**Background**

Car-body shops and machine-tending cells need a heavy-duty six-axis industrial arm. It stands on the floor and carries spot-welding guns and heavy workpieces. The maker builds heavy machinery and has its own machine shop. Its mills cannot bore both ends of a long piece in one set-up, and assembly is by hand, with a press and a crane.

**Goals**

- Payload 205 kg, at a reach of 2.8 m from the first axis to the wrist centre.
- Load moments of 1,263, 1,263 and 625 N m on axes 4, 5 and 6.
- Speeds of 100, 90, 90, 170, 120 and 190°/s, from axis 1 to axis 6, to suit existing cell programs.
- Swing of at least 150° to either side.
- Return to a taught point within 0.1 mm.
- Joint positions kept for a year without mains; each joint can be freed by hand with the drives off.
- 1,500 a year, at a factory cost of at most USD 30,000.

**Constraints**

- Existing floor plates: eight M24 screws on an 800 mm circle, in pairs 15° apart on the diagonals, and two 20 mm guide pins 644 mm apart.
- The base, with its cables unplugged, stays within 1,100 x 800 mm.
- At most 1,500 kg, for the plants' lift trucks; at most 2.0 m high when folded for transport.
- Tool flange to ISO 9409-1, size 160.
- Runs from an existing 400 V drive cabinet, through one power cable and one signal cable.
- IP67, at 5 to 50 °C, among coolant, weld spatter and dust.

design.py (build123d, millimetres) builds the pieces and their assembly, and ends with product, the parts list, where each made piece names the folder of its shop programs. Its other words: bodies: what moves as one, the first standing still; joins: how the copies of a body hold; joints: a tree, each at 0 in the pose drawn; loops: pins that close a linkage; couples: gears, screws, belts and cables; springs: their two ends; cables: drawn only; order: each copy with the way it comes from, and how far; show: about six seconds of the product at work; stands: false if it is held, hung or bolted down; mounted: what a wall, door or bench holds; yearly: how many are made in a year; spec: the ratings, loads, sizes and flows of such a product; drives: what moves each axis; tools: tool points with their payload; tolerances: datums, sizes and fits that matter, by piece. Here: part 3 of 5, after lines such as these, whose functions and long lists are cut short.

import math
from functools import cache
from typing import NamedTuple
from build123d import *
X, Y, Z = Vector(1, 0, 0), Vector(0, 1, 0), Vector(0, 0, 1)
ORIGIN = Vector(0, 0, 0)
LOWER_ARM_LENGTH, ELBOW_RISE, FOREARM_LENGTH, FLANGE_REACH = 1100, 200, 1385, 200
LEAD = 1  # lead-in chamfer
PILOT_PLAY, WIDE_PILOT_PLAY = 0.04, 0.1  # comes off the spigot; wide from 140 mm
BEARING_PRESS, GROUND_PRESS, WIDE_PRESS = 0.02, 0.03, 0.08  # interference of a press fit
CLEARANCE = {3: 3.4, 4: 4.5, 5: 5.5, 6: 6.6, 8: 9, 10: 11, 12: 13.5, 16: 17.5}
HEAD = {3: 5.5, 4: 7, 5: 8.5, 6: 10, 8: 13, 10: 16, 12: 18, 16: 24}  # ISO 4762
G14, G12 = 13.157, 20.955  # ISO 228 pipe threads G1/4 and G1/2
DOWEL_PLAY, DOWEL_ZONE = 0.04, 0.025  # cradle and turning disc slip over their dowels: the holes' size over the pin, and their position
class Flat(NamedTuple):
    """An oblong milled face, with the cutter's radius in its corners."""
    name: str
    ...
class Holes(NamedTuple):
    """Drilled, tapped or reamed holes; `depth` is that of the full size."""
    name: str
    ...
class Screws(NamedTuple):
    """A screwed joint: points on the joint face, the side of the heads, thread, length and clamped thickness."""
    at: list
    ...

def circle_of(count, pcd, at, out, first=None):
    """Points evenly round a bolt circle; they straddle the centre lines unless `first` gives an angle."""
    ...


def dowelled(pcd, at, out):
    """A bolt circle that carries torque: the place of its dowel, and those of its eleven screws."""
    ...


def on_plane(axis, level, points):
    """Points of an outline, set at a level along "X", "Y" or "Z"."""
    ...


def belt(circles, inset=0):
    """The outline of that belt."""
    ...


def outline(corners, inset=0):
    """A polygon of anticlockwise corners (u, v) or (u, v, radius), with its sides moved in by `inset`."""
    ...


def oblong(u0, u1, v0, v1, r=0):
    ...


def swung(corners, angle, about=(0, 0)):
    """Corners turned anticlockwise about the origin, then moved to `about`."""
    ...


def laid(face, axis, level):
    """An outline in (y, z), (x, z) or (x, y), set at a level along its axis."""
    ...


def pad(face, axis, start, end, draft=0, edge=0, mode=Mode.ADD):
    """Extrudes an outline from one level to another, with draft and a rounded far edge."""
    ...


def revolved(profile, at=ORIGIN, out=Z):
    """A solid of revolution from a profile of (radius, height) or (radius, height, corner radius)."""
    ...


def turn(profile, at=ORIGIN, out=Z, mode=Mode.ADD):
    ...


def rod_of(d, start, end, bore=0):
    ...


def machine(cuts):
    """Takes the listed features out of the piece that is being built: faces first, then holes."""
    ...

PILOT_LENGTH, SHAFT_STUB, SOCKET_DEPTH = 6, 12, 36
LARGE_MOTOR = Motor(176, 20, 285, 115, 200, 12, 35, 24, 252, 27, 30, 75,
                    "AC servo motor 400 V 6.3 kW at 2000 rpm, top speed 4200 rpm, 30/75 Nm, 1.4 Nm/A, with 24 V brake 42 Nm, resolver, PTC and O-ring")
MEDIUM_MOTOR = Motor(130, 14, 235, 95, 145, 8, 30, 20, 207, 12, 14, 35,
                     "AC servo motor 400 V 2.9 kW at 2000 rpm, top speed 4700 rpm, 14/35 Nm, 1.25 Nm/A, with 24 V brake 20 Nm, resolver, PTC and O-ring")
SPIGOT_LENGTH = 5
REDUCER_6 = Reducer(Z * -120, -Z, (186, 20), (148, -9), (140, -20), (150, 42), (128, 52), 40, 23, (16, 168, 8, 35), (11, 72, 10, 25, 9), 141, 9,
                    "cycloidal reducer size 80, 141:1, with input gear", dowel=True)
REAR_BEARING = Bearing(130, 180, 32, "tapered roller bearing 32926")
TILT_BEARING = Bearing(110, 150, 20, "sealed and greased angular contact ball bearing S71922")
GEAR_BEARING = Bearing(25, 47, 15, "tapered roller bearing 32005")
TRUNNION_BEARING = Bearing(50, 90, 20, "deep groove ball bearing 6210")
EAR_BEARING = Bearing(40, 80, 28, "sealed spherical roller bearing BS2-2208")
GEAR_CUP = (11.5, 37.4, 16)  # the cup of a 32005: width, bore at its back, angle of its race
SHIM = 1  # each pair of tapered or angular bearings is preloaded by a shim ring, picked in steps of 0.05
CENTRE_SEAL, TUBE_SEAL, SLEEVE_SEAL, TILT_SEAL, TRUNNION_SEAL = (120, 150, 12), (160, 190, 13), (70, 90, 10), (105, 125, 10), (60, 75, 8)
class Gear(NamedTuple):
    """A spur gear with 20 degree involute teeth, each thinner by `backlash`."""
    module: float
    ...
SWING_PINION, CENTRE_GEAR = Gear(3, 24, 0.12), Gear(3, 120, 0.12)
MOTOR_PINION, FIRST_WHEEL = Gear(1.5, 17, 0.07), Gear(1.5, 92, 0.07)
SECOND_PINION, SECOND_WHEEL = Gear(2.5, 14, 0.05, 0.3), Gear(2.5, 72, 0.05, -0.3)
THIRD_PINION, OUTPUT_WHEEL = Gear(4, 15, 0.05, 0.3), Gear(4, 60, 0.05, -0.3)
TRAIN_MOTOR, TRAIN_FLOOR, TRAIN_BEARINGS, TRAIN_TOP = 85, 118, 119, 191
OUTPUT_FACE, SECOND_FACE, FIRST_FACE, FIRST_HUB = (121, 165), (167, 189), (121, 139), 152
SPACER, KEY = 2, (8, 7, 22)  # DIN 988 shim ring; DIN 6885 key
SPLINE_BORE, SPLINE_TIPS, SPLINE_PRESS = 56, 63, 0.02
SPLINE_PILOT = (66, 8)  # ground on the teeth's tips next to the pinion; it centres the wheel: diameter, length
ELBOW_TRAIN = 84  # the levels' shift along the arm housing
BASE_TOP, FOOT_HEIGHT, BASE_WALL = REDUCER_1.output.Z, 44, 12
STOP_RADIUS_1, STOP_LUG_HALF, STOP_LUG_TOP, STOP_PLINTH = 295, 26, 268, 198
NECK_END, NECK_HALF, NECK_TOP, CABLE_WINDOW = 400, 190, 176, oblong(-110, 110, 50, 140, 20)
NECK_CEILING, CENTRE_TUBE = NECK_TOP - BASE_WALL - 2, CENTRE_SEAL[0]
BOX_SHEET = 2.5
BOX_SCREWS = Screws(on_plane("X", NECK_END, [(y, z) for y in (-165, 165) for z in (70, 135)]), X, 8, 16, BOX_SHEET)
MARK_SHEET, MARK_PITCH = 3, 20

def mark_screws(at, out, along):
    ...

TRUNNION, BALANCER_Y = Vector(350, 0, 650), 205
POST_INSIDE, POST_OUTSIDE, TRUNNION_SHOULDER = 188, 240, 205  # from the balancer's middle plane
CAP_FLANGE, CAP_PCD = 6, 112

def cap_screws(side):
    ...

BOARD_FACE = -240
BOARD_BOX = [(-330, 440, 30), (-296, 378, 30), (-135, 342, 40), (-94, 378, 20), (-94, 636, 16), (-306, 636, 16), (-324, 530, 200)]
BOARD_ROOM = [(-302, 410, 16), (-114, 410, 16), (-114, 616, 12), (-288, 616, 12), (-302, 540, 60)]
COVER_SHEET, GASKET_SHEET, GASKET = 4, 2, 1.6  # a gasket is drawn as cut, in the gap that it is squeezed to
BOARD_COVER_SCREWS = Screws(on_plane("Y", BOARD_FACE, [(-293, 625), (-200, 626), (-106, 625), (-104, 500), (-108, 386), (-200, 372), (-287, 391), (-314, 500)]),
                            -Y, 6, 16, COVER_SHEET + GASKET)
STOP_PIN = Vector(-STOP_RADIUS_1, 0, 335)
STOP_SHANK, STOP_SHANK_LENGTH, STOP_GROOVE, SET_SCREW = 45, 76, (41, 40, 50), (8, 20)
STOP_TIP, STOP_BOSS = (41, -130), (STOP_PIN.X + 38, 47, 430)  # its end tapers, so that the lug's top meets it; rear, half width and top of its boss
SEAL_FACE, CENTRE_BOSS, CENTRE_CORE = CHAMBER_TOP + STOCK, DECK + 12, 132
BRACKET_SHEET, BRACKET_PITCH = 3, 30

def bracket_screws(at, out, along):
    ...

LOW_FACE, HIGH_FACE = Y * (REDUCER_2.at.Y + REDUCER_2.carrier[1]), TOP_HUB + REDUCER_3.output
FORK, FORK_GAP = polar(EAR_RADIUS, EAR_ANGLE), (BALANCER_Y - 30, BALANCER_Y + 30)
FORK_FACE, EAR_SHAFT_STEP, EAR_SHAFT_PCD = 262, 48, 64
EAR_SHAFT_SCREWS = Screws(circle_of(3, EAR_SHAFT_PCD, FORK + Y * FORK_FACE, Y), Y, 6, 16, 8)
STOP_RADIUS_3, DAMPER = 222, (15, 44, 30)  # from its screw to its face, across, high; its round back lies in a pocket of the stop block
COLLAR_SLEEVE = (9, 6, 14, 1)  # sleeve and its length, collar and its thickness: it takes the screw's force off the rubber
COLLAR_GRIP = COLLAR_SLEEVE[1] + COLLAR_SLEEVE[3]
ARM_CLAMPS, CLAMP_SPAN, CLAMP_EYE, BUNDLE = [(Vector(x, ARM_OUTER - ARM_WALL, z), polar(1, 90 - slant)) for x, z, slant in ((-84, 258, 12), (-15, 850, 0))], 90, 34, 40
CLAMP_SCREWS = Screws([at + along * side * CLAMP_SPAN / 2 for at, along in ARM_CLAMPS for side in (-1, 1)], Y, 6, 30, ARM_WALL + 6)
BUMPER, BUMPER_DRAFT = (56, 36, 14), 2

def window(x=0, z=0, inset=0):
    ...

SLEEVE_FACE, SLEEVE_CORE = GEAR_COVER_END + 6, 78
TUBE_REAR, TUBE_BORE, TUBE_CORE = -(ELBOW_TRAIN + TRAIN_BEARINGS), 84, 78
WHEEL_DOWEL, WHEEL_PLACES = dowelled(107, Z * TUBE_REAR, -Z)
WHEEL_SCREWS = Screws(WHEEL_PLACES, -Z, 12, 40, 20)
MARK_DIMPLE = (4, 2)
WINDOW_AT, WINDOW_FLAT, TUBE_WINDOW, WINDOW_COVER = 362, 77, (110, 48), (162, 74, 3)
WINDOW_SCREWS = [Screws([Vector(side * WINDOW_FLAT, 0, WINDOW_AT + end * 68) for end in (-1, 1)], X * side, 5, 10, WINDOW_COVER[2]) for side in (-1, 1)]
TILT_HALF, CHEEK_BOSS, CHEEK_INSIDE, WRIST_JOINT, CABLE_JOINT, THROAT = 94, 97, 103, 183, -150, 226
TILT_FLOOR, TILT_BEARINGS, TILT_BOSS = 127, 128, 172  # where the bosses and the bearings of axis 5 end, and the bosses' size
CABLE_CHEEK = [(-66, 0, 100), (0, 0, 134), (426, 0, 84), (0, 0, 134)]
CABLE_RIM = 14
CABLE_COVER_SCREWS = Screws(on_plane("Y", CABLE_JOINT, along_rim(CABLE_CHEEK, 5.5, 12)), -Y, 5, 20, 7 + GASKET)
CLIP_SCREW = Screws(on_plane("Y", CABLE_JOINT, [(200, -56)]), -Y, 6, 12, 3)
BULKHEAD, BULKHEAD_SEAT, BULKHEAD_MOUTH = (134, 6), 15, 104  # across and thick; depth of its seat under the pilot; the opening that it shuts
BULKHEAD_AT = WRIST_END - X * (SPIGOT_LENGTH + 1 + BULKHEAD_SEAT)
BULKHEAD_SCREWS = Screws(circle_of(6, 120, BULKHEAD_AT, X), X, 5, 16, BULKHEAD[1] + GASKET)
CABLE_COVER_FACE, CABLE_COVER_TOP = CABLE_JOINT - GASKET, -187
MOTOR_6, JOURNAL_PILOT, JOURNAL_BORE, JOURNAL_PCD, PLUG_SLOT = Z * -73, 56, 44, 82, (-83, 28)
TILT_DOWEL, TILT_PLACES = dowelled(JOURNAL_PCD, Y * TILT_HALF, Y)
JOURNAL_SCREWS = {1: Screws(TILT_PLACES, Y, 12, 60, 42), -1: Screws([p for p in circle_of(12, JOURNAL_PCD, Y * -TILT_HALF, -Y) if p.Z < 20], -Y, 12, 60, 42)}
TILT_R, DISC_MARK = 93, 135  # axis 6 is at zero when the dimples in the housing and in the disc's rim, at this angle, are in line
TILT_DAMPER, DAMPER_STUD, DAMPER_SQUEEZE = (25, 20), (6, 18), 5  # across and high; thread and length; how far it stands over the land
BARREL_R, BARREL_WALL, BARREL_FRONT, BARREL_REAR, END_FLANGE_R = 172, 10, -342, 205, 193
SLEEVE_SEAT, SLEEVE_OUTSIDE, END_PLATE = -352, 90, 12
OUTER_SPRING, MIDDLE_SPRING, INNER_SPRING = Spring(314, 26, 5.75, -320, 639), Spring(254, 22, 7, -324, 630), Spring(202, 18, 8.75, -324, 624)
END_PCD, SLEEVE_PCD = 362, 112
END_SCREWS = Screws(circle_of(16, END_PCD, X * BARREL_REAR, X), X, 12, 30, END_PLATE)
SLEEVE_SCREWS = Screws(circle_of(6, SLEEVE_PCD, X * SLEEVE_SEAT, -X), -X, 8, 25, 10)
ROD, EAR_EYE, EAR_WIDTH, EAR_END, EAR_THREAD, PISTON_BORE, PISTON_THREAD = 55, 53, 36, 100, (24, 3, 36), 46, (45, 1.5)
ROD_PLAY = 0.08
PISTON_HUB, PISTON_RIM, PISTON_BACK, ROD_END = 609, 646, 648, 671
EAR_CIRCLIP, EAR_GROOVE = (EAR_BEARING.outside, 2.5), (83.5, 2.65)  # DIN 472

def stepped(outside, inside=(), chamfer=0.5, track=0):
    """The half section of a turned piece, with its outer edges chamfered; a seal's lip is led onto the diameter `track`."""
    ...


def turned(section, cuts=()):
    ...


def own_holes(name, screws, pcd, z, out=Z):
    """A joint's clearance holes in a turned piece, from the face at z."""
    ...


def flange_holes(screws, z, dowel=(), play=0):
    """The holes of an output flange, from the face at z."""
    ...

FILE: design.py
ROD_SECTION = stepped([(EAR_THREAD[0], EAR_END - EAR_THREAD[2], EAR_END - 7), (19.5, EAR_END - 7, EAR_END), (ROD - ROD_PLAY, EAR_END, PISTON_HUB),
                       (PISTON_BORE - PILOT_PLAY, PISTON_HUB, PISTON_BACK - 4), (42.5, PISTON_BACK - 4, PISTON_BACK), (PISTON_THREAD[0], PISTON_BACK, ROD_END)],
                      chamfer=LEAD)
ROD_THREADS = [(*EAR_THREAD[:2], EAR_END - EAR_THREAD[2], EAR_END - 7), (*PISTON_THREAD, ROD_END, PISTON_BACK)]


def make_piston_rod():
    return turned(ROD_SECTION)


# The rod runs in two bushes. A nipple on the flange fills the room between them from below, and spare grease leaves at the top
ROD_SEAL, ROD_BUSH, BUSH_PRESS = (ROD, 65, 7), (ROD, 60, 30), 0.06  # ISO 3547
SLEEVE_FRONT, ROD_SEAL_AT, SLEEVE_LENGTH, GREASE_ROOM = -SLEEVE_SCREWS.grip, 18, 215, (57, 50, 183)
ROD_BUSH_SEATS = [(ROD_BUSH[1], ROD_SEAL_AT, GREASE_ROOM[1]), (ROD_BUSH[1], GREASE_ROOM[2], SLEEVE_LENGTH)]
SLEEVE_SECTION = stepped([(132, SLEEVE_FRONT, 0), (SLEEVE_OUTSIDE - PILOT_PLAY, 0, 68), (76, 68, SLEEVE_LENGTH)],
                         [(ROD_SEAL[1], SLEEVE_FRONT, ROD_SEAL_AT), ROD_BUSH_SEATS[0], GREASE_ROOM, ROD_BUSH_SEATS[1]], 0.5)
GREASE_SIDE, GREASE_WAY, GREASE_RADIUS, GREASE_LEVEL, NIPPLE_THREAD = X.rotate(Axis.Z, -60), 6, 39, 58, (8, 5.5)
NIPPLE_AT = GREASE_SIDE * GREASE_RADIUS + Z * SLEEVE_FRONT
SLEEVE_CUTS = [own_holes("screw holes", SLEEVE_SCREWS, SLEEVE_PCD, SLEEVE_FRONT, -Z),
               Holes("nipple thread", [NIPPLE_AT], -Z, NIPPLE_THREAD[0], 8, "tap"),
               Holes("grease way", [NIPPLE_AT], -Z, GREASE_WAY, GREASE_LEVEL - SLEEVE_FRONT + 3),
               Holes("cross way", [Z * GREASE_LEVEL - GREASE_SIDE * SLEEVE_OUTSIDE / 2], -GREASE_SIDE, GREASE_WAY + 1, SLEEVE_OUTSIDE / 2 + GREASE_RADIUS)]


def make_guide_sleeve():
    return turned(SLEEVE_SECTION, SLEEVE_CUTS)


END_CAP_PCD, END_CAP_ROOM = 130, 96
END_CAP_SCREWS = Screws(circle_of(6, END_CAP_PCD, X * (BARREL_REAR + END_PLATE), X), X, 6, 16, 6)
END_CAP_SECTION = stepped([(150, 0, END_CAP_SCREWS.grip), (108, END_CAP_SCREWS.grip, 20)], [(END_CAP_ROOM, 0, 14), (0, 14, 20)], 2)
END_CAP_CUTS = [own_holes("screw holes", END_CAP_SCREWS, END_CAP_PCD, END_CAP_SCREWS.grip)]


def make_end_cap():
    return turned(END_CAP_SECTION, END_CAP_CUTS)


CAP_REACH = POST_OUTSIDE - TRUNNION_SHOULDER - TRUNNION_BEARING.width
CAP_SECTION = stepped([(TRUNNION_BEARING.outside - 0.1, -CAP_REACH, 0), (128, 0, CAP_FLANGE)], [(78, -CAP_REACH, -3), (0, -3, CAP_FLANGE)], LEAD)
CAP_CUTS = [own_holes("screw holes", cap_screws(1), CAP_PCD, CAP_FLANGE)]


def make_trunnion_cap():
    return turned(CAP_SECTION, CAP_CUTS)


# A screw draws the ear shaft through the bearing against a bush in the inner cheek, and clamps the inner ring between the two
EAR_SHAFT_SHOULDER, BUSH_SHOULDER, BUSH_FLOOR = BALANCER_Y + EAR_BEARING.width / 2, BALANCER_Y - EAR_BEARING.width / 2, 165
EAR_SHAFT_SEATS = [(EAR_BEARING.bore + GROUND_PRESS, BUSH_FLOOR + 3, EAR_SHAFT_SHOULDER), (EAR_SHAFT_STEP + GROUND_PRESS, EAR_SHAFT_SHOULDER, FORK_FACE)]
EAR_SHAFT_END = FORK_FACE + EAR_SHAFT_SCREWS.grip
DRAW_SCREW = Screws([FORK + Y * BUSH_FLOOR], Y, 12, 120, EAR_SHAFT_END - BUSH_FLOOR)
EAR_SHAFT_SECTION = stepped([*EAR_SHAFT_SEATS, (78, FORK_FACE, EAR_SHAFT_END)], chamfer=LEAD)
EAR_SHAFT_CUTS = [own_holes("screw holes", EAR_SHAFT_SCREWS, EAR_SHAFT_PCD, EAR_SHAFT_END),
                  Holes("jacking threads", circle_of(3, EAR_SHAFT_PCD, Z * EAR_SHAFT_END, Z, 0), Z, 6, EAR_SHAFT_SCREWS.grip + 1, "tap", True),
                  Holes("draw screw", [Z * EAR_SHAFT_END], Z, CLEARANCE[DRAW_SCREW.d], DRAW_SCREW.grip, through=True)]


def make_ear_shaft():
    return turned(EAR_SHAFT_SECTION, EAR_SHAFT_CUTS)


BUSH_SECTION = stepped([(EAR_SHAFT_STEP - PILOT_PLAY, LOW_FACE.Y, BUSH_SHOULDER)], [(0, LOW_FACE.Y, BUSH_FLOOR), (EAR_BEARING.bore + 0.1, BUSH_FLOOR, BUSH_SHOULDER)], LEAD)
BUSH_CUTS = [Holes("draw screw", [Z * LOW_FACE.Y], -Z, DRAW_SCREW.d, BUSH_FLOOR - LOW_FACE.Y + 1, "tap", True),
             Holes("pin spanner", circle_of(2, 30, Z * LOW_FACE.Y, Z), -Z, 5, 6)]


def make_ear_bush():
    return turned(BUSH_SECTION, BUSH_CUTS)


STOP_PIN_SECTION = stepped([(*STOP_TIP, STOP_TIP[1]), (STOP_SHANK - PILOT_PLAY, STOP_LUG_TOP - STOP_PIN.Z, STOP_GROOVE[1]), STOP_GROOVE,
                            (STOP_SHANK - PILOT_PLAY, STOP_GROOVE[2], STOP_SHANK_LENGTH)], chamfer=LEAD)


def make_stop_pin():
    return turned(STOP_PIN_SECTION)


TUBE_FOOT = BASE_TOP - SPIGOT_LENGTH - 1
PROTECTION_STEPS = [(CENTRE_TUBE + WIDE_PRESS, TUBE_FOOT - 24, TUBE_FOOT), (124, TUBE_FOOT, TUBE_FOOT + 8), (CENTRE_TUBE, TUBE_FOOT + 8, CENTRE_BOSS + 6)]
PROTECTION_SECTION = stepped(PROTECTION_STEPS, [(110, TUBE_FOOT - 24, CENTRE_BOSS + 6)], LEAD, CENTRE_TUBE)
PROTECTION_TRACK = (SEAL_FACE - 10, CENTRE_BOSS + 6)  # hardened and plunge-ground for the seal


def make_protection_tube():
    return turned(PROTECTION_SECTION)


CABLE_SLEEVE_END = SLEEVE_FACE + 3 - ELBOW_TRAIN
SLEEVE_HUB, SLEEVE_BORE, WHEEL_RECESS = 72, 62, TRAIN_BEARINGS + WHEEL_SCREWS.grip
CABLE_SLEEVE_STEPS = [(SLEEVE_HUB + WIDE_PRESS, TRAIN_BEARINGS, WHEEL_RECESS + 4), (SLEEVE_SEAL[0], WHEEL_RECESS + 4, CABLE_SLEEVE_END)]
CABLE_SLEEVE_SECTION = stepped(CABLE_SLEEVE_STEPS, [(SLEEVE_BORE, TRAIN_BEARINGS, CABLE_SLEEVE_END)], LEAD, SLEEVE_SEAL[0])
SLEEVE_TRACK = (CABLE_SLEEVE_END - 25, CABLE_SLEEVE_END)  # hardened and plunge-ground for the seal


def make_cable_sleeve():
    return turned(CABLE_SLEEVE_SECTION)


JOURNAL_END = TILT_HALF + JOURNAL_SCREWS[1].grip
TILT_SHIM, ROLL_SHIM = (TILT_BEARING.bore, 122), (REAR_BEARING.bore, 144)


def journal_steps(shoulder, fit):
    """Spigot, seal track and bearing seat; the track passes freely through the bearing."""
    step = TILT_BEARINGS - TILT_BEARING.width
    return [(JOURNAL_PILOT + fit, TILT_HALF - SPIGOT_LENGTH, TILT_HALF), (TILT_SEAL[0], TILT_HALF, step), (TILT_BEARING.journal, step, shoulder)]


JOURNAL_STEPS = [*journal_steps(TILT_BEARINGS + SHIM, -PILOT_PLAY), (TILT_SHIM[1], TILT_BEARINGS + SHIM, JOURNAL_END)]
JOURNAL_SECTION = stepped(JOURNAL_STEPS, [(JOURNAL_BORE, TILT_HALF - SPIGOT_LENGTH, JOURNAL_END)], LEAD, TILT_SEAL[0])
JOURNAL_CUTS = flange_holes(JOURNAL_SCREWS[-1], JOURNAL_END)


def make_cable_journal():
    return turned(JOURNAL_SECTION, JOURNAL_CUTS)


# Tool flange to ISO 9409-1-160-11-M12; Z points at the tool from the reducer's face
DISC_HEIGHT, DISC_THREAD = FLANGE_REACH + REDUCER_6.output.Z, 18
DISC_SCREWS, DISC_DOWEL, DISC_RIM = REDUCER_6.carrier_screws(), dowelled(REDUCER_6.carrier_bolts[1], REDUCER_6.output, -Z)[0], 200
DISC_SECTION = stepped([(128, 0, DISC_HEIGHT - DISC_THREAD), (DISC_RIM, DISC_HEIGHT - DISC_THREAD, DISC_HEIGHT)],
                       [(REDUCER_6.spigot, 0, DISC_SCREWS.grip), (92, DISC_SCREWS.grip, DISC_HEIGHT - 8), (100, DISC_HEIGHT - 8, DISC_HEIGHT)], LEAD)
TOOL_HOLES = circle_of(12, 160, Z * DISC_HEIGHT, Z, 180)
DISC_CUTS = [*flange_holes(DISC_SCREWS, DISC_SCREWS.grip, DISC_DOWEL, DOWEL_PLAY),
             Holes("zero mark", circle_of(1, DISC_RIM, Z * (DISC_HEIGHT - DISC_THREAD + 6), Z, DISC_MARK), circle_of(1, 2, ORIGIN, Z, DISC_MARK)[0], *MARK_DIMPLE),
             Holes("tool screws", TOOL_HOLES[1:], Z, 12, DISC_THREAD + 1, "tap", True),
             Holes("tool pin", TOOL_HOLES[:1], Z, 12, DISC_THREAD + 1, "ream", True)]


def make_turning_disc():
    return turned(DISC_SECTION, DISC_CUTS)


# ================================================================ gears, a tooth on +X
PRESSURE_ANGLE = math.radians(20)


def on_flank(gear, r, side, tooth, thinner=0):
    """A point on one flank of a tooth, or on its middle line."""
    involute = lambda r: math.tan(a := math.acos(min(gear.pitch * math.cos(PRESSURE_ANGLE) / r, 1))) - a
    half = (math.pi / 2 + 2 * gear.shift * math.tan(PRESSURE_ANGLE) - (gear.backlash + thinner) / gear.module) / gear.teeth + involute(gear.pitch)
    return Vector(r, 0).rotate(Axis.Z, 360 * tooth / gear.teeth + side * math.degrees(half - involute(r)))


def tooth_outline(gear, thinner=0):
    start, tip = max(gear.pitch * math.cos(PRESSURE_ANGLE), gear.root), gear.tip
    # a strongly curved flank takes two arcs
    arcs = [[start + share * (tip - start) for share in shares] for shares in (((0, 0.12, 0.35), (0.35, 0.65, 1)) if gear.teeth < 70 else ((0, 0.45, 1),))]
    edges = []
    for k in range(gear.teeth):
        at = lambda r, side, k=k: on_flank(gear, r, side, k, thinner)
        edges += [Edge.make_line(at(gear.root, -1), at(start, -1))] if start > gear.root else []
        edges += [Edge.make_three_point_arc(*(at(r, -1) for r in radii)) for radii in arcs]
        edges += [Edge.make_three_point_arc(at(tip, -1), at(tip, 0), at(tip, 1))]
        edges += [Edge.make_three_point_arc(*(at(r, 1) for r in radii[::-1])) for radii in arcs[::-1]]
        edges += [Edge.make_line(at(start, 1), at(gear.root, 1))] if start > gear.root else []
        edges += [Edge.make_three_point_arc(at(gear.root, 1), at(gear.root, 0, k + 0.5), at(gear.root, -1, k + 1))]
    return Face(Wire(edges))


class Toothed(NamedTuple):
    """A turned blank and the teeth that are hobbed on it."""
    gear: Gear
    face: tuple
    before: list
    after: list
    inside: list = ()
    cuts: list = ()
    keyway: bool = False
    splined: bool = False
    track: float = 0

    @property
    def section(self):
        return [(min(r, self.gear.tip), z) for r, z in self.blank]

    @property
    def blank(self):
        return stepped([*self.before, (2 * self.gear.tip + 2, *self.face), *self.after], self.inside, track=self.track)


def hobbed(piece):
    with BuildPart() as gear:
        turn(piece.blank)
        pad(tooth_outline(piece.gear), "Z", -500, 500, mode=Mode.INTERSECT)
        if piece.keyway:
            pad(outline(oblong(0, KEYWAY_TOP, -KEY[0] / 2, KEY[0] / 2)), "Z", 0, 500, mode=Mode.SUBTRACT)
        if piece.splined:
            add(Solid.extrude(tooth_outline(THIRD_PINION, SPLINE_PRESS), Z * 500) & revolved(rod_of(2 * SPLINE_FLOOR, 0, 500)), mode=Mode.SUBTRACT)
        machine(piece.cuts)
    return gear.part


SHAFT, WHEEL_BORE, KEY_SEAT = GEAR_BEARING.journal, GEAR_BEARING.bore, 4
KEYWAY_TOP, SPLINE_FLOOR = WHEEL_BORE / 2 + 3.3, SPLINE_TIPS / 2 + 0.3
SHAFT_START, SHAFT_END = TRAIN_BEARINGS - GEAR_BEARING.width, TRAIN_TOP + GEAR_BEARING.width
SHAFT_COLLAR, PILOT_END = TRAIN_BEARINGS + SPACER, SECOND_FACE[0] + SPLINE_PILOT[1]


def key_seat(face):
    return [Flat("key seat", Vector(WHEEL_BORE / 2 - KEY_SEAT, 0, sum(face) / 2), X, Z, KEY[2], KEY[0], KEY[0], KEY_SEAT + 1)]


def motor_shank(motor, end):
    """Z runs from the motor's flange into the gearbox; the shank is pressed down to the floor of the motor's socket."""
    return motor.socket + GROUND_PRESS, SHAFT_STUB - SOCKET_DEPTH, end


def puller_thread(face):
    return [Holes("puller thread", [Z * face[1]], Z, 8, 12, "tap")]


SWING_FACE, PINION_FACE = (53, 87), (FIRST_FACE[0] - TRAIN_MOTOR - 1, FIRST_FACE[1] - TRAIN_MOTOR + 1)
SWING_PINION_PIECE = Toothed(SWING_PINION, SWING_FACE, [motor_shank(LARGE_MOTOR, SHAFT_STUB + 4), (36, SHAFT_STUB + 4, SWING_FACE[0])], [], cuts=puller_thread(SWING_FACE))
MOTOR_PINION_PIECE = Toothed(MOTOR_PINION, PINION_FACE, [motor_shank(MEDIUM_MOTOR, PINION_FACE[0])], [], cuts=puller_thread(PINION_FACE))
FAST_SHAFT = Toothed(SECOND_PINION, (OUTPUT_FACE[1], SECOND_FACE[1]), [(SHAFT, SHAFT_START, FIRST_HUB), (30, FIRST_HUB, OUTPUT_FACE[1])],
                     [(29, SECOND_FACE[1], TRAIN_TOP), (SHAFT, TRAIN_TOP, SHAFT_END)], cuts=key_seat((SHAFT_COLLAR, FIRST_HUB)))
SLOW_SHAFT = Toothed(THIRD_PINION, (SHAFT_COLLAR, SECOND_FACE[0]), [(SHAFT, SHAFT_START, TRAIN_BEARINGS), (31, TRAIN_BEARINGS, SHAFT_COLLAR)],
                     [(SPLINE_PILOT[0] + GROUND_PRESS, SECOND_FACE[0], PILOT_END), (SPLINE_TIPS, PILOT_END, SECOND_FACE[1]), (SHAFT, SECOND_FACE[1], SHAFT_END)])
FIRST_WHEEL_PIECE = Toothed(FIRST_WHEEL, FIRST_FACE, [], [(46, FIRST_FACE[1], FIRST_HUB)], [(WHEEL_BORE, SHAFT_COLLAR, FIRST_HUB)], keyway=True)
SECOND_WHEEL_PIECE = Toothed(SECOND_WHEEL, SECOND_FACE, [], [],
                             [(SPLINE_PILOT[0], SECOND_FACE[0], PILOT_END + 1), (SPLINE_BORE, PILOT_END + 1, SECOND_FACE[1])], splined=True)
# The screws draw each output wheel's spigot into its pilot, where it has no play
ROLL_WHEEL = Toothed(OUTPUT_WHEEL, OUTPUT_FACE, [(TUBE_BORE + BEARING_PRESS, TRAIN_BEARINGS - 6, TRAIN_BEARINGS), (ROLL_SHIM[1], TRAIN_BEARINGS, OUTPUT_FACE[0])], [],
                     [(SLEEVE_BORE, TRAIN_BEARINGS - 6, TRAIN_BEARINGS), (SLEEVE_HUB, TRAIN_BEARINGS, WHEEL_RECESS), (132, WHEEL_RECESS, OUTPUT_FACE[1])],
                     flange_holes(WHEEL_SCREWS, WHEEL_RECESS, WHEEL_DOWEL))
TILT_FACE = (TILT_BEARINGS + 1, OUTPUT_FACE[1])  # its rim stops short of the bearing, and leaves the grinding wheel room
TILT_WHEEL = Toothed(OUTPUT_WHEEL, TILT_FACE, [*journal_steps(TILT_BEARINGS, BEARING_PRESS), (TILT_SHIM[1], TILT_BEARINGS, TILT_FACE[0])], [],
                     [(0, TILT_HALF - SPIGOT_LENGTH, JOURNAL_END), (104, JOURNAL_END, TILT_FACE[1])],
                     flange_holes(JOURNAL_SCREWS[1], JOURNAL_END, TILT_DOWEL), track=TILT_SEAL[0])


def make_swing_pinion():
    return hobbed(SWING_PINION_PIECE)


def make_motor_pinion():
    return hobbed(MOTOR_PINION_PIECE)


def make_fast_shaft():
    return hobbed(FAST_SHAFT)


def make_slow_shaft():
    return hobbed(SLOW_SHAFT)


def make_first_wheel():
    return hobbed(FIRST_WHEEL_PIECE)


def make_second_wheel():
    return hobbed(SECOND_WHEEL_PIECE)


def make_roll_wheel():
    return hobbed(ROLL_WHEEL)


def make_tilt_wheel():
    return hobbed(TILT_WHEEL)


def mesh_angle(wheel, angle, heading, pinion):
    """How a pinion must be turned to mesh with a wheel that is turned by `angle`."""
    return heading + 180 - (0.5 - (heading - angle) * wheel.teeth / 360) * 360 / pinion.teeth


def spring_tube(spring):
    return turned(rod_of(spring.outside, 0, spring.fitted, spring.outside - 2 * spring.wire))


def make_outer_spring():
    return spring_tube(OUTER_SPRING)


def make_middle_spring():
    return spring_tube(MIDDLE_SPRING)


def make_inner_spring():
    return spring_tube(INNER_SPRING)


# ================================================================ sheet
class Folded(NamedTuple):
    """A strip with square bends. Its underside runs through corners (along X, along Z) of a plane, over a width along Y; the inside radius is one thickness."""
    plane: Plane
    thickness: float
    corners: list
    width: tuple

    @property
    def turns(self):
        p = [Vector(*c) for c in self.corners]
        return [math.copysign(1, (b - a).cross(c - b).Z) for a, b, c in zip(p, p[1:], p[2:])]


def fold(strip):
    t, p = strip.thickness, [Vector(*c) for c in strip.corners]
    up = [(b - a).normalized().rotate(Axis.Z, 90) * t for a, b in zip(p, p[1:])]
    top = [q + shift for q, shift in zip(p, [up[0], *(a + b for a, b in zip(up, up[1:])), up[-1]])]
    radii = lambda side: [(), *((t * (1.5 + side * turn / 2),) for turn in strip.turns), ()]
    corners = [(q.X, q.Y, *r) for q, r in zip(p, radii(1))] + [(q.X, q.Y, *r) for q, r in zip(top, radii(-1))][::-1]
    profile = strip.plane.location * laid(outline(corners), "Y", strip.width[0])
    return add(Solid.extrude(profile, strip.plane.y_dir * (strip.width[1] - strip.width[0])))


def punched(name, screws):
    return Holes(name, screws.heads, screws.out, CLEARANCE[screws.d], screws.grip + 0.5, through=True)


CLINCH = (4, 5.4, 7.9)  # self-clinching nut: thread, shank and body


def clinch_holes(screws):
    return Holes("clinch nut holes", screws.at, screws.out, CLINCH[1], BOX_SHEET + 0.5, "ream", True)


def connector_cut_out(at, start, end):
    half = [size / 2 + 0.5 for size in POWER_BODY]
    pad(outline(swung(oblong(-half[0], half[0], -half[1], half[1], 2), 90, (at.Y, at.Z))), "X", start - 1, end + 1, mode=Mode.SUBTRACT)


def connector_screws(at, length, grip):
    return Screws([at + Y * v + Z * u for u, v in POWER_HOLES], X, CLINCH[0], length, grip)


def round_rim(u0, u1, v0, v1):
    """Fourteen places round an oblong: six along each long side, and one at each end."""
    return [(u0 + (u1 - u0) * k / 5, v) for k in range(6) for v in (v0, v1)] + [(u, (v0 + v1) / 2) for u in (u0, u1)]


POWER_BODY, POWER_HOLES = (36, 112), oblong(-16, 16, -65, 65)  # cut-out and screws of a size 24 rectangular connector
# The box is a tub, TIG-welded tight from its wall, floor, back and rim; the socket plate and the lid close it on gaskets
BOX_REAR, BOX_HALF, BOX_BOTTOM, BOX_TOP, COVER_END = 575, 300, 25, 194, 622
BOX_FRAME, BOX_RIM = 4, 28  # thickness of back and rim, which are tapped; the rim's width
BOX_BACK, LID_FACE, BOX_MIDDLE = BOX_REAR + BOX_FRAME, BOX_TOP + BOX_FRAME, 109
BOX = Folded(Plane((BOX_REAR, 0, 0), x_dir=-Y, z_dir=-X), BOX_SHEET,
             [(BOX_HALF, 0), (BOX_HALF, BOX_REAR - NECK_END), (-BOX_HALF, BOX_REAR - NECK_END), (-BOX_HALF, 0)], (BOX_BOTTOM, BOX_TOP))
BOX_PLAN = [(NECK_END, -BOX_HALF, 2 * BOX_SHEET), (BOX_BACK, -BOX_HALF), (BOX_BACK, BOX_HALF), (NECK_END, BOX_HALF, 2 * BOX_SHEET)]
BOX_MOUTH = oblong(NECK_END + BOX_RIM, BOX_BACK - BOX_RIM, BOX_RIM - BOX_HALF, BOX_HALF - BOX_RIM, 8)
PLATE_PLAN, BOX_WINDOW = (oblong(-y, y, BOX_MIDDLE - z, BOX_MIDDLE + z, 8) for y, z in ((288, 78), (262, 55)))
PLATE_SCREWS = Screws(on_plane("X", BOX_BACK, round_rim(-275, 275, BOX_MIDDLE - 67, BOX_MIDDLE + 67)), X, 5, 10, BOX_SHEET + GASKET)
TOP_SCREWS = Screws(on_plane("Z", LID_FACE, [(x, y) for y, x in round_rim(16 - BOX_HALF, BOX_HALF - 16, NECK_END + 16, BOX_BACK - 16)]), Z, 5, 10, BOX_SHEET + GASKET)
# A split entry frame of the same size grips each cable where it leaves the box
ENTRY_AT, ENTRY = Vector(NECK_END + BOX_SHEET, 35, 95), (146, 58, 15)
ENTRY_SCREWS = connector_screws(ENTRY_AT, 20, ENTRY[2])

POWER_CABLE, SMALL_POWER_CABLE, BRAKE_CABLE, SIGNAL_CABLE, LEAD_WIRE = 12, 10, 10, 7, 4
# Cable: its column and row in the frame, and its diameter; the power cables go by their axes
ENTRY_HOLES = {name: (Vector(24 * column - 36, 18 * row - 9), d) for name, column, row, d in (
    (1, 3, 0, POWER_CABLE), (2, 0, 0, POWER_CABLE), (3, 1, 1, POWER_CABLE), (4, 2, 1, SMALL_POWER_CABLE), (5, 2, 0, SMALL_POWER_CABLE),
    (6, 1, 0, SMALL_POWER_CABLE), ("brakes", 3, 1, BRAKE_CABLE), ("signals", 0, 1, SIGNAL_CABLE))}
BOX_CUTS = [punched("base screws", BOX_SCREWS), clinch_holes(ENTRY_SCREWS)]


def make_connector_box():
    with BuildPart() as box:
        fold(BOX)
        connector_cut_out(ENTRY_AT, NECK_END, ENTRY_AT.X)
        machine(BOX_CUTS)
    return box.part


def make_box_floor():
    with BuildPart() as floor:
        pad(outline(BOX_PLAN), "Z", BOX_BOTTOM - BOX_SHEET, BOX_BOTTOM)
    return floor.part


BACK_THREADS, RIM_THREADS = (screws.tapped("screws", BOX_FRAME + 1) for screws in (PLATE_SCREWS, TOP_SCREWS))


def make_box_back():
    with BuildPart() as back:
        pad(outline(oblong(-BOX_HALF, BOX_HALF, BOX_BOTTOM, BOX_TOP)), "X", BOX_REAR, BOX_BACK)
        pad(outline(BOX_WINDOW), "X", BOX_REAR, BOX_BACK, mode=Mode.SUBTRACT)
        machine([BACK_THREADS])
    return back.part


def make_box_rim():
    with BuildPart() as rim:
        pad(outline(BOX_PLAN), "Z", BOX_TOP, LID_FACE)
        pad(outline(BOX_MOUTH), "Z", BOX_TOP, LID_FACE, mode=Mode.SUBTRACT)
        machine([RIM_THREADS])
    return rim.part


def box_gasket(axis, face, outside, inside, screws):
    with BuildPart() as gasket:
        pad(outline(outside), axis, face, face + GASKET_SHEET)
        pad(outline(inside), axis, face, face + GASKET_SHEET, mode=Mode.SUBTRACT)
        machine([punched("screw holes", screws)])
    return gasket.part


def make_plate_gasket():
    return box_gasket("X", BOX_BACK, PLATE_PLAN, BOX_WINDOW, PLATE_SCREWS)


def make_lid_gasket():
    return box_gasket("Z", LID_FACE, BOX_PLAN, BOX_MOUTH, TOP_SCREWS)


PLATE_INSIDE, PLATE_FACE = BOX_BACK + GASKET, BOX_BACK + GASKET + BOX_SHEET
POWER_SOCKET, SIGNAL_SOCKET = Vector(PLATE_FACE, 130, BOX_MIDDLE), Vector(PLATE_FACE, 0, BOX_MIDDLE)
SIGNAL_BODY, SOCKET_FLANGE = 30, 4
POWER_SCREWS = connector_screws(POWER_SOCKET, 10, SOCKET_FLANGE)
SIGNAL_PCD = 46
SIGNAL_SCREWS = Screws(circle_of(4, SIGNAL_PCD, SIGNAL_SOCKET, X), X, CLINCH[0], 10, SOCKET_FLANGE)
EARTH_SCREW, NUT = Screws([Vector(PLATE_INSIDE, -60, 76)], X, 6, 12, BOX_SHEET), (10, 5.2)  # ISO 4032: across flats, high
PLATE_CUTS = [punched("box screws", PLATE_SCREWS), punched("earth screw", EARTH_SCREW),
              Holes("signal socket", [SIGNAL_SOCKET], X, SIGNAL_BODY + 1, 4, through=True),
              *[clinch_holes(screws) for screws in (POWER_SCREWS, SIGNAL_SCREWS)]]


def make_connector_plate():
    with BuildPart() as plate:
        pad(outline(PLATE_PLAN), "X", PLATE_INSIDE, PLATE_FACE)
        connector_cut_out(POWER_SOCKET, PLATE_INSIDE, PLATE_FACE)
        machine(PLATE_CUTS)
    return plate.part


def make_base_cover():
    with BuildPart() as cover:
        pad(outline(oblong(NECK_END + 1, COVER_END, -BOX_HALF - 10, BOX_HALF + 10, 14)), "Z", LID_FACE + GASKET, LID_FACE + TOP_SCREWS.grip)
        machine([punched("screw holes", TOP_SCREWS)])
    return cover.part


END_PLATE_CUTS = [punched("screw holes", END_SCREWS), END_CAP_SCREWS.tapped("cap screws", END_PLATE + 1)]


def make_end_plate():
    with BuildPart() as plate:
        turn(rod_of(2 * END_FLANGE_R, BARREL_REAR, BARREL_REAR + END_PLATE, END_CAP_ROOM), ORIGIN, X)
        machine(END_PLATE_CUTS)
    return plate.part


COVER_INSIDE, COVER_OUTSIDE = BOARD_FACE - GASKET, BOARD_FACE - GASKET - COVER_SHEET
BUTTONS_X, BUTTONS_Z, BUTTON_PITCH = -157, 490, 16
BUTTONS = on_plane("Y", COVER_OUTSIDE, [(BUTTONS_X, BUTTONS_Z + (2.5 - k) * BUTTON_PITCH) for k in range(6)])
GUARD_AT, GUARD = Vector(BUTTONS_X, COVER_OUTSIDE, 484), (58, 156, 14, 2.5)  # wide, long, high, wall
GUARD_RIM, GUARD_ENDS, GUARD_FLANGE, GUARD_MAT, GUARD_SQUEEZE, BUTTON_TOP = 14, 8, 3, 2, 0.5, 1.5
GUARD_KEY, KEY_SUNK, KEY_DIVIDER = (8, 13), 3.5, 2  # stem and membrane; a key's top under the rim of its well; the wall between two wells
GUARD_SCREWS = Screws([GUARD_AT + X * x + Z * z for x in (-21, 21) for z in (-54, 0, 54)], -Y, 4, 10, GUARD_MAT + GUARD_FLANGE)
SPARE_ENTRY, SPARE_HOLE = Vector(-134, COVER_OUTSIDE, 590), 20  # for the cable of a motor fan; a plug shuts it
BATTERY_AT, BATTERY, LID_SHEET = Vector(-256, COVER_OUTSIDE, 458), (48, 38, 34), 2
LID_AT = BATTERY_AT - Y * GASKET
LID, BATTERY_HATCH = (swung(oblong(-u, u, -v, v, r), 0, (BATTERY_AT.X, BATTERY_AT.Z)) for u, v, r in ((43, 30, 6), (27, 22, 4)))
LID_SCREWS = Screws([BATTERY_AT + X * x for x in (-35, 35)], -Y, 4, 8, LID_SHEET + GASKET)
BATTERY_SCREWS = Screws([BATTERY_AT + X * x for x in (-14, 14)], -Y, 4, 10, LID_SHEET + GASKET)
STANDOFF, STANDOFF_HOLE, BOARD = 12, 4.2, 1.6
BOARD_LEVEL = COVER_OUTSIDE + STANDOFF
MEASURING_BOARD, BRAKE_BOARD, BOARD_MARGIN = (96, 112), (50, 132), 5
MEASURING_AT, BRAKE_AT = Vector(-238, BOARD_LEVEL, 552), Vector(BUTTONS_X, BOARD_LEVEL, 500)


RESOLVER_PLUGS = {axis: (-30 + 30 * ((axis - 1) % 3), 42 - 16 * ((axis - 1) // 3)) for axis in range(1, 7)}  # to the rear, up
SERIAL_PLUG, BATTERY_PLUG, BRAKE_PLUG = (20, -44), (-22, -44), (0, 54)


def board_holes(size):
    return oblong(BOARD_MARGIN - size[0] / 2, size[0] / 2 - BOARD_MARGIN, BOARD_MARGIN - size[1] / 2, size[1] / 2 - BOARD_MARGIN)


BOARD_SCREWS = Screws([at + X * u + Z * v for at, size in ((MEASURING_AT, MEASURING_BOARD), (BRAKE_AT, BRAKE_BOARD)) for u, v in board_holes(size)],
                      Y, 3, 8, BOARD)
BOARD_COVER_CUTS = [
    Holes("screw holes", BOARD_COVER_SCREWS.heads, -Y, CLEARANCE[6], COVER_SHEET + 1, through=True),
    Holes("button holes", BUTTONS, -Y, 10, COVER_SHEET + 1, through=True),
    Holes("spare entry", [SPARE_ENTRY], -Y, SPARE_HOLE, COVER_SHEET + 1, through=True),
    Holes("standoff holes", [p - Y * STANDOFF for p in BOARD_SCREWS.at], -Y, STANDOFF_HOLE, COVER_SHEET + 1, "ream", True),
    GUARD_SCREWS.tapped("guard screws", COVER_SHEET + 1),
    LID_SCREWS.tapped("lid screws", COVER_SHEET + 1),
]


def make_board_cover():
    with BuildPart() as cover:
        pad(outline(BOARD_BOX, 1), "Y", COVER_INSIDE, COVER_OUTSIDE)
        pad(outline(BATTERY_HATCH), "Y", COVER_INSIDE + 1, COVER_OUTSIDE - 1, mode=Mode.SUBTRACT)
        machine(BOARD_COVER_CUTS)
    return cover.part


def make_board_gasket():
    with BuildPart() as gasket:
        pad(outline(BOARD_BOX, 1), "Y", BOARD_FACE, BOARD_FACE - GASKET_SHEET)
        pad(outline(BOARD_ROOM), "Y", BOARD_FACE + 1, COVER_INSIDE - 1, mode=Mode.SUBTRACT)
        machine([Holes("screw holes", BOARD_COVER_SCREWS.at, Y, CLEARANCE[6], 3, through=True)])
    return gasket.part


def make_battery_lid():
    with BuildPart() as lid:
        pad(outline(LID), "Y", LID_AT.Y, LID_AT.Y - LID_SHEET)
        machine([punched("lid screws", LID_SCREWS), punched("battery screws", BATTERY_SCREWS)])
    return lid.part


def make_battery_gasket():
    with BuildPart() as gasket:
        pad(outline(LID), "Y", COVER_OUTSIDE, COVER_OUTSIDE - GASKET_SHEET)
        machine([punched("lid screws", LID_SCREWS), punched("battery screws", BATTERY_SCREWS)])
    return gasket.part


def make_wrist_gasket():
    with BuildPart() as gasket:
        pad(belt(CABLE_CHEEK), "Y", CABLE_JOINT, CABLE_JOINT - GASKET_SHEET)
        pad(belt(CABLE_CHEEK, CABLE_RIM), "Y", CABLE_JOINT + 1, CABLE_COVER_FACE - 1, mode=Mode.SUBTRACT)
        machine([Holes("screw holes", CABLE_COVER_SCREWS.at, Y, CLEARANCE[5], 3, through=True)])
    return gasket.part


BRACKET_EYE, BRACKET_EYE_D = Vector(30, 0, 36), 48
BRACKET = Folded(Plane((-26, 0, 0)), BRACKET_SHEET, [(0, 0), (26 + BRACKET_EYE.X, 0), (26 + BRACKET_EYE.X, 66)], (-30, 30))


def make_cable_bracket():
    with BuildPart() as bracket:
        fold(BRACKET)
        machine([punched("screw holes", bracket_screws(ORIGIN, Z, X)), Holes("eye", [BRACKET_EYE], X, BRACKET_EYE_D, 4, through=True)])
    return bracket.part


def make_sync_plate():
    with BuildPart() as plate:
        pad(outline([(-18, -10, 3), (18, -10, 3), (18, 28, 3), (3, 28), (0, 22), (-3, 28), (-18, 28, 3)]), "Z", 0, MARK_SHEET)
        machine([punched("screw holes", mark_screws(ORIGIN, Z, X))])
    return plate.part


def make_window_cover():
    length, width, thickness = WINDOW_COVER
    with BuildPart() as cover:
        with BuildSketch():
            SlotOverall(length, width)
            with GridLocations((WINDOW_SCREWS[0].at[1] - WINDOW_SCREWS[0].at[0]).length, 0, 2, 1):
                Circle(CLEARANCE[5] / 2, mode=Mode.SUBTRACT)
        extrude(amount=thickness)
    return cover.part


# The bulkhead shuts the wrist off from the forearm. The wrist's own leads end in its four sockets, and the harness plugs into them
BULKHEAD_FACE, WRIST_SOCKET_THREAD = BULKHEAD_AT + X * BULKHEAD_SCREWS.grip, 25
# Motor, and its power (1) or resolver (-1) lead: the place of its socket
WRIST_SOCKETS = dict(zip(((5, 1), (6, -1), (6, 1), (5, -1)), circle_of(4, 64, BULKHEAD_FACE, X)))
# A tongue holds each motor's cables in a clip behind their plugs, so that the twist of axis 4 ends there
TONGUE_SHEET = 4
TONGUE = Folded(Plane(BULKHEAD_FACE, x_dir=Y, z_dir=X), TONGUE_SHEET, [(-50, 0), (TONGUE_SHEET / 2, 0), (TONGUE_SHEET / 2, 168)], (-9, 9))
TONGUE_SCREWS = Screws([BULKHEAD_FACE + Y * y for y in (-20, -42)], X, 5, 10, TONGUE_SHEET)
TONGUE_CLIPS = {axis: CLIP_SCREW._replace(at=[BULKHEAD_FACE + X * x + out * TONGUE_SHEET / 2], out=out) for axis, x, out in ((5, 138, Y), (6, 158, -Y))}
TONGUE_THREADS = [screw.tapped("clip screw", TONGUE_SHEET + 1) for screw in TONGUE_CLIPS.values()]
BULKHEAD_THREADS = [Holes("sockets", list(WRIST_SOCKETS.values()), X, WRIST_SOCKET_THREAD, BULKHEAD[1] + 1, "tap", True),
                    TONGUE_SCREWS.tapped("tongue screws", BULKHEAD[1] + 1)]


def make_bulkhead():
    with BuildPart() as bulkhead:
        turn(rod_of(BULKHEAD[0], -BULKHEAD[1], 0), BULKHEAD_FACE, X)
        machine([punched("screw holes", BULKHEAD_SCREWS), *BULKHEAD_THREADS])
    return bulkhead.part


def make_bulkhead_gasket():
    with BuildPart() as gasket:
        turn(rod_of(BULKHEAD[0], 0, GASKET_SHEET, BULKHEAD_MOUTH), BULKHEAD_AT, X)
        machine([punched("screw holes", BULKHEAD_SCREWS)])
    return gasket.part


def make_cable_tongue():
    with BuildPart() as tongue:
        fold(TONGUE)
        machine([punched("screw holes", TONGUE_SCREWS), *TONGUE_THREADS])
    return tongue.part


# ================================================================ mouldings
def rubber_block(plan, height):
    """Its screw's head lies sunk, on a collar that squeezes the seat."""
    sleeve, seat, collar, thickness = COLLAR_SLEEVE
    floor = seat + 0.8 * thickness
    with BuildPart() as block:
        pad(outline(plan), "Z", 0, height, 1.5, 3)
        turn([(0, -1), (sleeve / 2, -1), (sleeve / 2, floor), (collar / 2 + 0.5, floor), (collar / 2 + 1, height + 1), (0, height + 1)], mode=Mode.SUBTRACT)
    return block.part


def make_damper():
    ahead, r = DAMPER[0], DAMPER[1] / 2
    return rubber_block([(ahead, -r, 6), (ahead, r, 6), (-r, r, r), (-r, -r, r)], DAMPER[2])


def make_bumper():
    return rubber_block(oblong(-BUMPER[0] / 2, BUMPER[0] / 2, -BUMPER[1] / 2, BUMPER[1] / 2, 6), BUMPER[2])


PLUG_GRIP = 1  # a side, in a hole as cast


def make_arm_plug():
    with BuildPart() as plug:
        pad(window(inset=-4), "Z", 0, 3, 10)
        pad(window(inset=-PLUG_GRIP), "Z", 0, -13, 1)
        pad(window(inset=4), "Z", -14, 0, 2, mode=Mode.SUBTRACT)
    return plug.part


def guard_outline(inset, ends=0):
    width, length = GUARD[:2]
    return belt([(0, side * ((length - width) / 2 + ends), width / 2) for side in (-1, 1)], inset)


def on_guard(points, level=0):
    return [Vector((p - GUARD_AT).X, (p - GUARD_AT).Z, level) for p in points]


def make_brake_guard():
    """A rubber mat that seals the release buttons; a key on a thin membrane stands over each."""
    stem, membrane = GUARD_KEY
    with BuildPart() as guard:
        pad(guard_outline(0), "Z", 0, GUARD_MAT, 3)
        pad(guard_outline(GUARD_RIM - 2, GUARD_ENDS), "Z", GUARD_MAT, GUARD_MAT + GUARD_SQUEEZE)
        for button in on_guard(BUTTONS):
            turn([(0, GUARD_MAT), (stem / 2, GUARD_MAT), (stem / 2 - 0.3, GUARD[2] - KEY_SUNK, 1), (0, GUARD[2] - KEY_SUNK)], button)
            turn(rod_of(membrane, 0, BUTTON_TOP), button, mode=Mode.SUBTRACT)
        machine([Holes("screw holes", on_guard(GUARD_SCREWS.at, GUARD_MAT), Z, CLEARANCE[4], GUARD_MAT + 1, through=True)])
    return guard.part


def make_guard_frame():
    """A rigid cover that presses the mat down. Each key lies sunk in a well of its own, where only a fingertip reaches it."""
    height, wall = GUARD[2:]
    well = (GUARD[0] / 2 - GUARD_RIM - wall, (BUTTON_PITCH - KEY_DIVIDER) / 2)
    keys = on_guard(BUTTONS)
    with BuildPart() as ends:
        pad(guard_outline(GUARD_RIM + wall, GUARD_ENDS), "Z", GUARD_MAT, height - wall, 1.5)
        pad(outline(oblong(-GUARD[0], GUARD[0], keys[-1].Y - well[1] - wall, keys[0].Y + well[1] + wall)), "Z", height, GUARD_MAT, 1.5, mode=Mode.SUBTRACT)
    with BuildPart() as frame:
        pad(guard_outline(0), "Z", GUARD_MAT, GUARD_SCREWS.grip, 3)
        pad(guard_outline(GUARD_RIM, GUARD_ENDS), "Z", GUARD_SCREWS.grip, height, 1.5, 1.5)
        add(ends.part, mode=Mode.SUBTRACT)
        for key in keys:
            pad(outline(swung(oblong(-well[0], well[0], -well[1], well[1], 1), 0, (key.X, key.Y))), "Z", height, GUARD_MAT, 1, mode=Mode.SUBTRACT)
        machine([Holes("screw holes", on_guard(GUARD_SCREWS.at, GUARD_SCREWS.grip), Z, CLEARANCE[4], GUARD_SCREWS.grip, through=True)])
    return frame.part


# ================================================================ circuit boards
def bare_board(size):
    with BuildPart() as board:
        with BuildSketch():
            Rectangle(*size)
            with Locations(*board_holes(size)):
                Circle(1.6, mode=Mode.SUBTRACT)
        extrude(amount=BOARD)
    return board.part


def make_measuring_board():
    return bare_board(MEASURING_BOARD)


def make_brake_board():
    return bare_board(BRAKE_BOARD)


# ================================================================ bought parts
def make_screw(d, length):
    """ISO 4762."""
    r, tip = HEAD[d] / 2, min(0.6, 0.12 * d)
    with BuildPart() as screw:
        turn([(0, -length), (d / 2 - tip, -length), (d / 2, tip - length), (d / 2, 0), (r, 0), (r, 0.9 * d), (0.88 * r, d), (0, d)])
        with BuildSketch(Plane.XY.offset(d)):
            RegularPolygon({3: 2.5, 4: 3, 5: 4, 6: 5, 8: 6, 10: 8, 12: 10, 16: 14}[d] / 2, 6, major_radius=False)
        extrude(amount=-0.55 * d, mode=Mode.SUBTRACT)
    return screw.part


def make_earth_nut():
    with BuildPart() as nut:
        with BuildSketch():
            RegularPolygon(NUT[0] / 2, 6, major_radius=False)
            Circle(EARTH_SCREW.d / 2, mode=Mode.SUBTRACT)
        extrude(amount=NUT[1])
    return nut.part


def make_set_screw():
    r, length = SET_SCREW[0] / 2, SET_SCREW[1]
    return turned([(0, -length), (r - 0.6, -length), (r, 0.6 - length), (r, 0), (0, 0)])


def make_clinch_nut():
    d, shank, body = CLINCH
    return turned(stepped([(shank, -0.9, 0), (body, 0, 2)], [(d, -0.9, 2)], 0))


def make_collar_sleeve():
    sleeve, length, collar, _ = COLLAR_SLEEVE
    return turned(stepped([(sleeve, 0, length), (collar, length, COLLAR_GRIP)], [(6.4, 0, COLLAR_GRIP)], 0))


def make_dowel(d, length):
    return turned(stepped([(d, 0, length)], chamfer=0.1 * d))


def make_key():
    with BuildPart() as key:
        with BuildSketch():
            SlotOverall(KEY[2], KEY[0])
        extrude(amount=KEY[1])
    return key.part


def make_washer(bore, outside, thickness):
    return turned(rod_of(outside, 0, thickness, bore + 0.2))


GEAR_SHIM, POST_WASHER = (WHEEL_BORE, 35), (6.2, 12)  # DIN 988; ISO 7089
STANDOFF_THREAD = Holes("thread", [Z * STANDOFF], Z, BOARD_SCREWS.d, 7.5, "tap")


def make_standoff():
    return turned(rod_of(STANDOFF_HOLE, 0, STANDOFF), [STANDOFF_THREAD])


LOCK_NUT = (68, 22)


def make_lock_nut():
    with BuildPart() as nut:
        turn(stepped([(LOCK_NUT[0], 0, LOCK_NUT[1])], [(PISTON_THREAD[0], 0, LOCK_NUT[1])], LEAD))
        with PolarLocations(LOCK_NUT[0] / 2, 4):
            Box(6, 7, 3 * LOCK_NUT[1], mode=Mode.SUBTRACT)
    return nut.part


PLUG_LENGTH = {G14: 10, G12: 12}


def make_oil_plug(thread):
    """DIN 908."""
    with BuildPart() as plug:
        turn(stepped([(thread, -PLUG_LENGTH[thread], 0), (round(thread) + 5, 0, 4)]))
        with BuildSketch(Plane.XY.offset(4)):
            RegularPolygon(round(thread) / 4, 6, major_radius=False)
        extrude(amount=-7, mode=Mode.SUBTRACT)
    return plug.part


def make_ring(bearing, outer):
    """One ring of a rolling bearing."""
    a, b, w = bearing.bore / 2, bearing.outside / 2, bearing.width
    c, ridge = min(1, w / 20), 0.24 * (b - a)
    r = a + (b - a) * (0.6 if outer else 0.4)
    top = a + 0.6 * (b - a) + ridge - (0 if outer else 0.05)
    race = [(r, 0), (r, 0.25 * w + (0 if outer else 0.05)), (top, 0.4 * w), (top, 0.6 * w), (r, 0.75 * w - (0 if outer else 0.05)), (r, w)]
    return turned([(b - c, 0), (b, c), (b, w - c), (b - c, w), *race[::-1]] if outer else [(a, c), (a + c, 0), *race, (a + c, w), (a, w - c)])


def make_gear_bearing_ring(outer):
    """The cup or the cone of a gear shaft's bearing, which come apart; the cup's back lies at z = 0."""
    a, b, w, c = GEAR_BEARING.bore / 2, GEAR_BEARING.outside / 2, GEAR_BEARING.width, 0.75
    width, bore, angle = GEAR_CUP
    race = lambda z: (bore / 2 + z * math.tan(math.radians(angle)) - (0 if outer else 0.05), z)
    if outer:
        return turned([race(0), (b - c, 0), (b, c), (b, width), race(width)])
    return turned([(a, c), (a + c, 0), (a + 3, 0), race(1), race(width), (a + 5, w - 2), (a + 5, w), (a + c, w), (a, w - c)])


def make_seal(size):
    a, b, w = size[0] / 2, size[1] / 2, size[2]
    return turned([(a + 1, 0), (b - 0.5, 0), (b, 0.5), (b, w), (b - 2, w), (b - 2, 2), (a + 2.5, 2), (a + 2.5, 0.8 * w), (a, 0.8 * w), (a, 0.6 * w)])


O_RING, O_RING_GROOVE = 3, (4, 2.5)  # cord; the groove's width and depth


def make_o_ring(reducer):
    with BuildPart() as ring:
        Torus(reducer.pilot[0] / 2 - O_RING_GROOVE[1] + O_RING / 2, O_RING / 2)
    return ring.part


def make_rod_bush():
    bore, outside, length = ROD_BUSH
    return turned(stepped([(outside + BUSH_PRESS, 0, length)], [(bore, 0, length)]))


def make_grease_nipple():
    """DIN 71412 A."""
    d, length = NIPPLE_THREAD
    with BuildPart() as nipple:
        turn([(0, -length), (d / 2, -length), (d / 2, 0), (2.2, 0), (2.2, 5.5), (3.25, 7.5, 2), (2, 10.5), (0, 10.5)])
        with BuildSketch():
            RegularPolygon(4.5, 6, major_radius=False)
        extrude(amount=3)
    return nipple.part


def make_tilt_damper():
    (d, height), (stud, length) = TILT_DAMPER, DAMPER_STUD
    return turned(stepped([(stud, -length, 0), (d, 0, height)]))


def make_grommet():
    r = BRACKET_EYE_D / 2
    return turned([(BUNDLE / 2, -6), (r + 4, -6), (r + 4, -BRACKET_SHEET), (r, -BRACKET_SHEET), (r, 0), (r + 4, 0), (r + 4, 3), (BUNDLE / 2, 3)])


def make_cable_bushing(hole, oversize):
    return turned(stepped([(hole + oversize, -18, -2)], [(21, -18, -2)]))


CLIP_EYE, CLIP_SPREAD = Vector(17, 0, 14.5), 5


def make_cable_clip():
    with BuildPart() as clip:
        pad(outline([(-8, 0), (26, 0), (26, 27, 5), (8, 27, 5), (8, CLIP_SCREW.grip), (-8, CLIP_SCREW.grip)]), "Y", -7, 7)
        pad(belt([(CLIP_EYE.X, CLIP_EYE.Z + side * CLIP_SPREAD, SMALL_POWER_CABLE / 2) for side in (-1, 1)]), "Y", -7, 7, mode=Mode.SUBTRACT)
        machine([Holes("screw hole", [Z * CLIP_SCREW.grip], Z, CLEARANCE[CLIP_SCREW.d], CLIP_SCREW.grip, through=True)])
    return clip.part


def make_circlip():
    with BuildPart() as circlip:
        turn(rod_of(EAR_GROOVE[0], 0, EAR_CIRCLIP[1], EAR_CIRCLIP[0] - 10))
        pad(outline(oblong(0, EAR_GROOVE[0], -9, 9)), "Z", 0, EAR_CIRCLIP[1], mode=Mode.SUBTRACT)
    return circlip.part


def make_cable_entry():
    length, width, height = ENTRY
    with BuildPart() as entry:
        pad(outline(oblong(-length / 2, length / 2, -width / 2, width / 2, 4)), "Z", 0, height, 0, 1)
        machine([Holes("screw holes", [Vector(v, u, height) for u, v in POWER_HOLES], Z, CLEARANCE[4], height + 1, through=True),
                 *[Holes("grommet", [at + Z * height], Z, d, height + 1, through=True) for at, d in ENTRY_HOLES.values()]])
    return entry.part


CLAMP_INSERTS = Holes("inserts", [X * side * CLAMP_SPAN / 2 for side in (-1, 1)], -Z, CLAMP_SCREWS.d, 13, "tap")


def make_cable_clamp():
    half = [(CLAMP_SPAN / 2 + 10, 0), (CLAMP_SPAN / 2 + 10, 20, 4), (BUNDLE / 2 + 7, 24), (BUNDLE / 2 + 7, CLAMP_EYE + BUNDLE / 2 + 7, 24)]
    with BuildPart() as clamp:
        pad(outline(half + [(-u, *rest) for u, *rest in half[::-1]]), "Y", -12, 12)
        turn(rod_of(BUNDLE, -13, 13), Z * CLAMP_EYE, Y, Mode.SUBTRACT)
        machine([CLAMP_INSERTS])
    return clamp.part


def make_sealing_plug(hole):
    r = hole / 2
    return turned([(0, 0), (r - 6, 0), (r - 6, -9), (r - 1, -9), (r + PLUG_GRIP, -6), (r + PLUG_GRIP, 0), (r + 4, 0), (r + 3, 2), (0, 2)])


def make_battery():
    with BuildPart() as battery:
        pad(outline(oblong(-BATTERY[0] / 2, BATTERY[0] / 2, -BATTERY[1] / 2, BATTERY[1] / 2, 8)), "Z", 0, -BATTERY[2])
        machine([Holes("inserts", [p - BATTERY_AT for p in BATTERY_SCREWS.at], Z, 4, 8, "tap")])
    return battery.part


def make_power_socket():
    w, l = POWER_BODY[0] / 2, POWER_BODY[1] / 2
    with BuildPart() as socket:
        pad(outline(oblong(-22, 22, -71, 71, 4)), "Z", 0, SOCKET_FLANGE)
        pad(outline(oblong(-w, w, -l, l, 3)), "Z", -22, 0)
        pad(outline(oblong(-21, 21, -59, 59, 5)), "Z", SOCKET_FLANGE, 28, 0, 2)
        pad(outline(oblong(-17, 17, -54, 54, 3)), "Z", 14, 30, mode=Mode.SUBTRACT)
        machine([Holes("screw holes", on_plane("Z", SOCKET_FLANGE, POWER_HOLES), Z, CLEARANCE[4], 5, through=True)])
    return socket.part
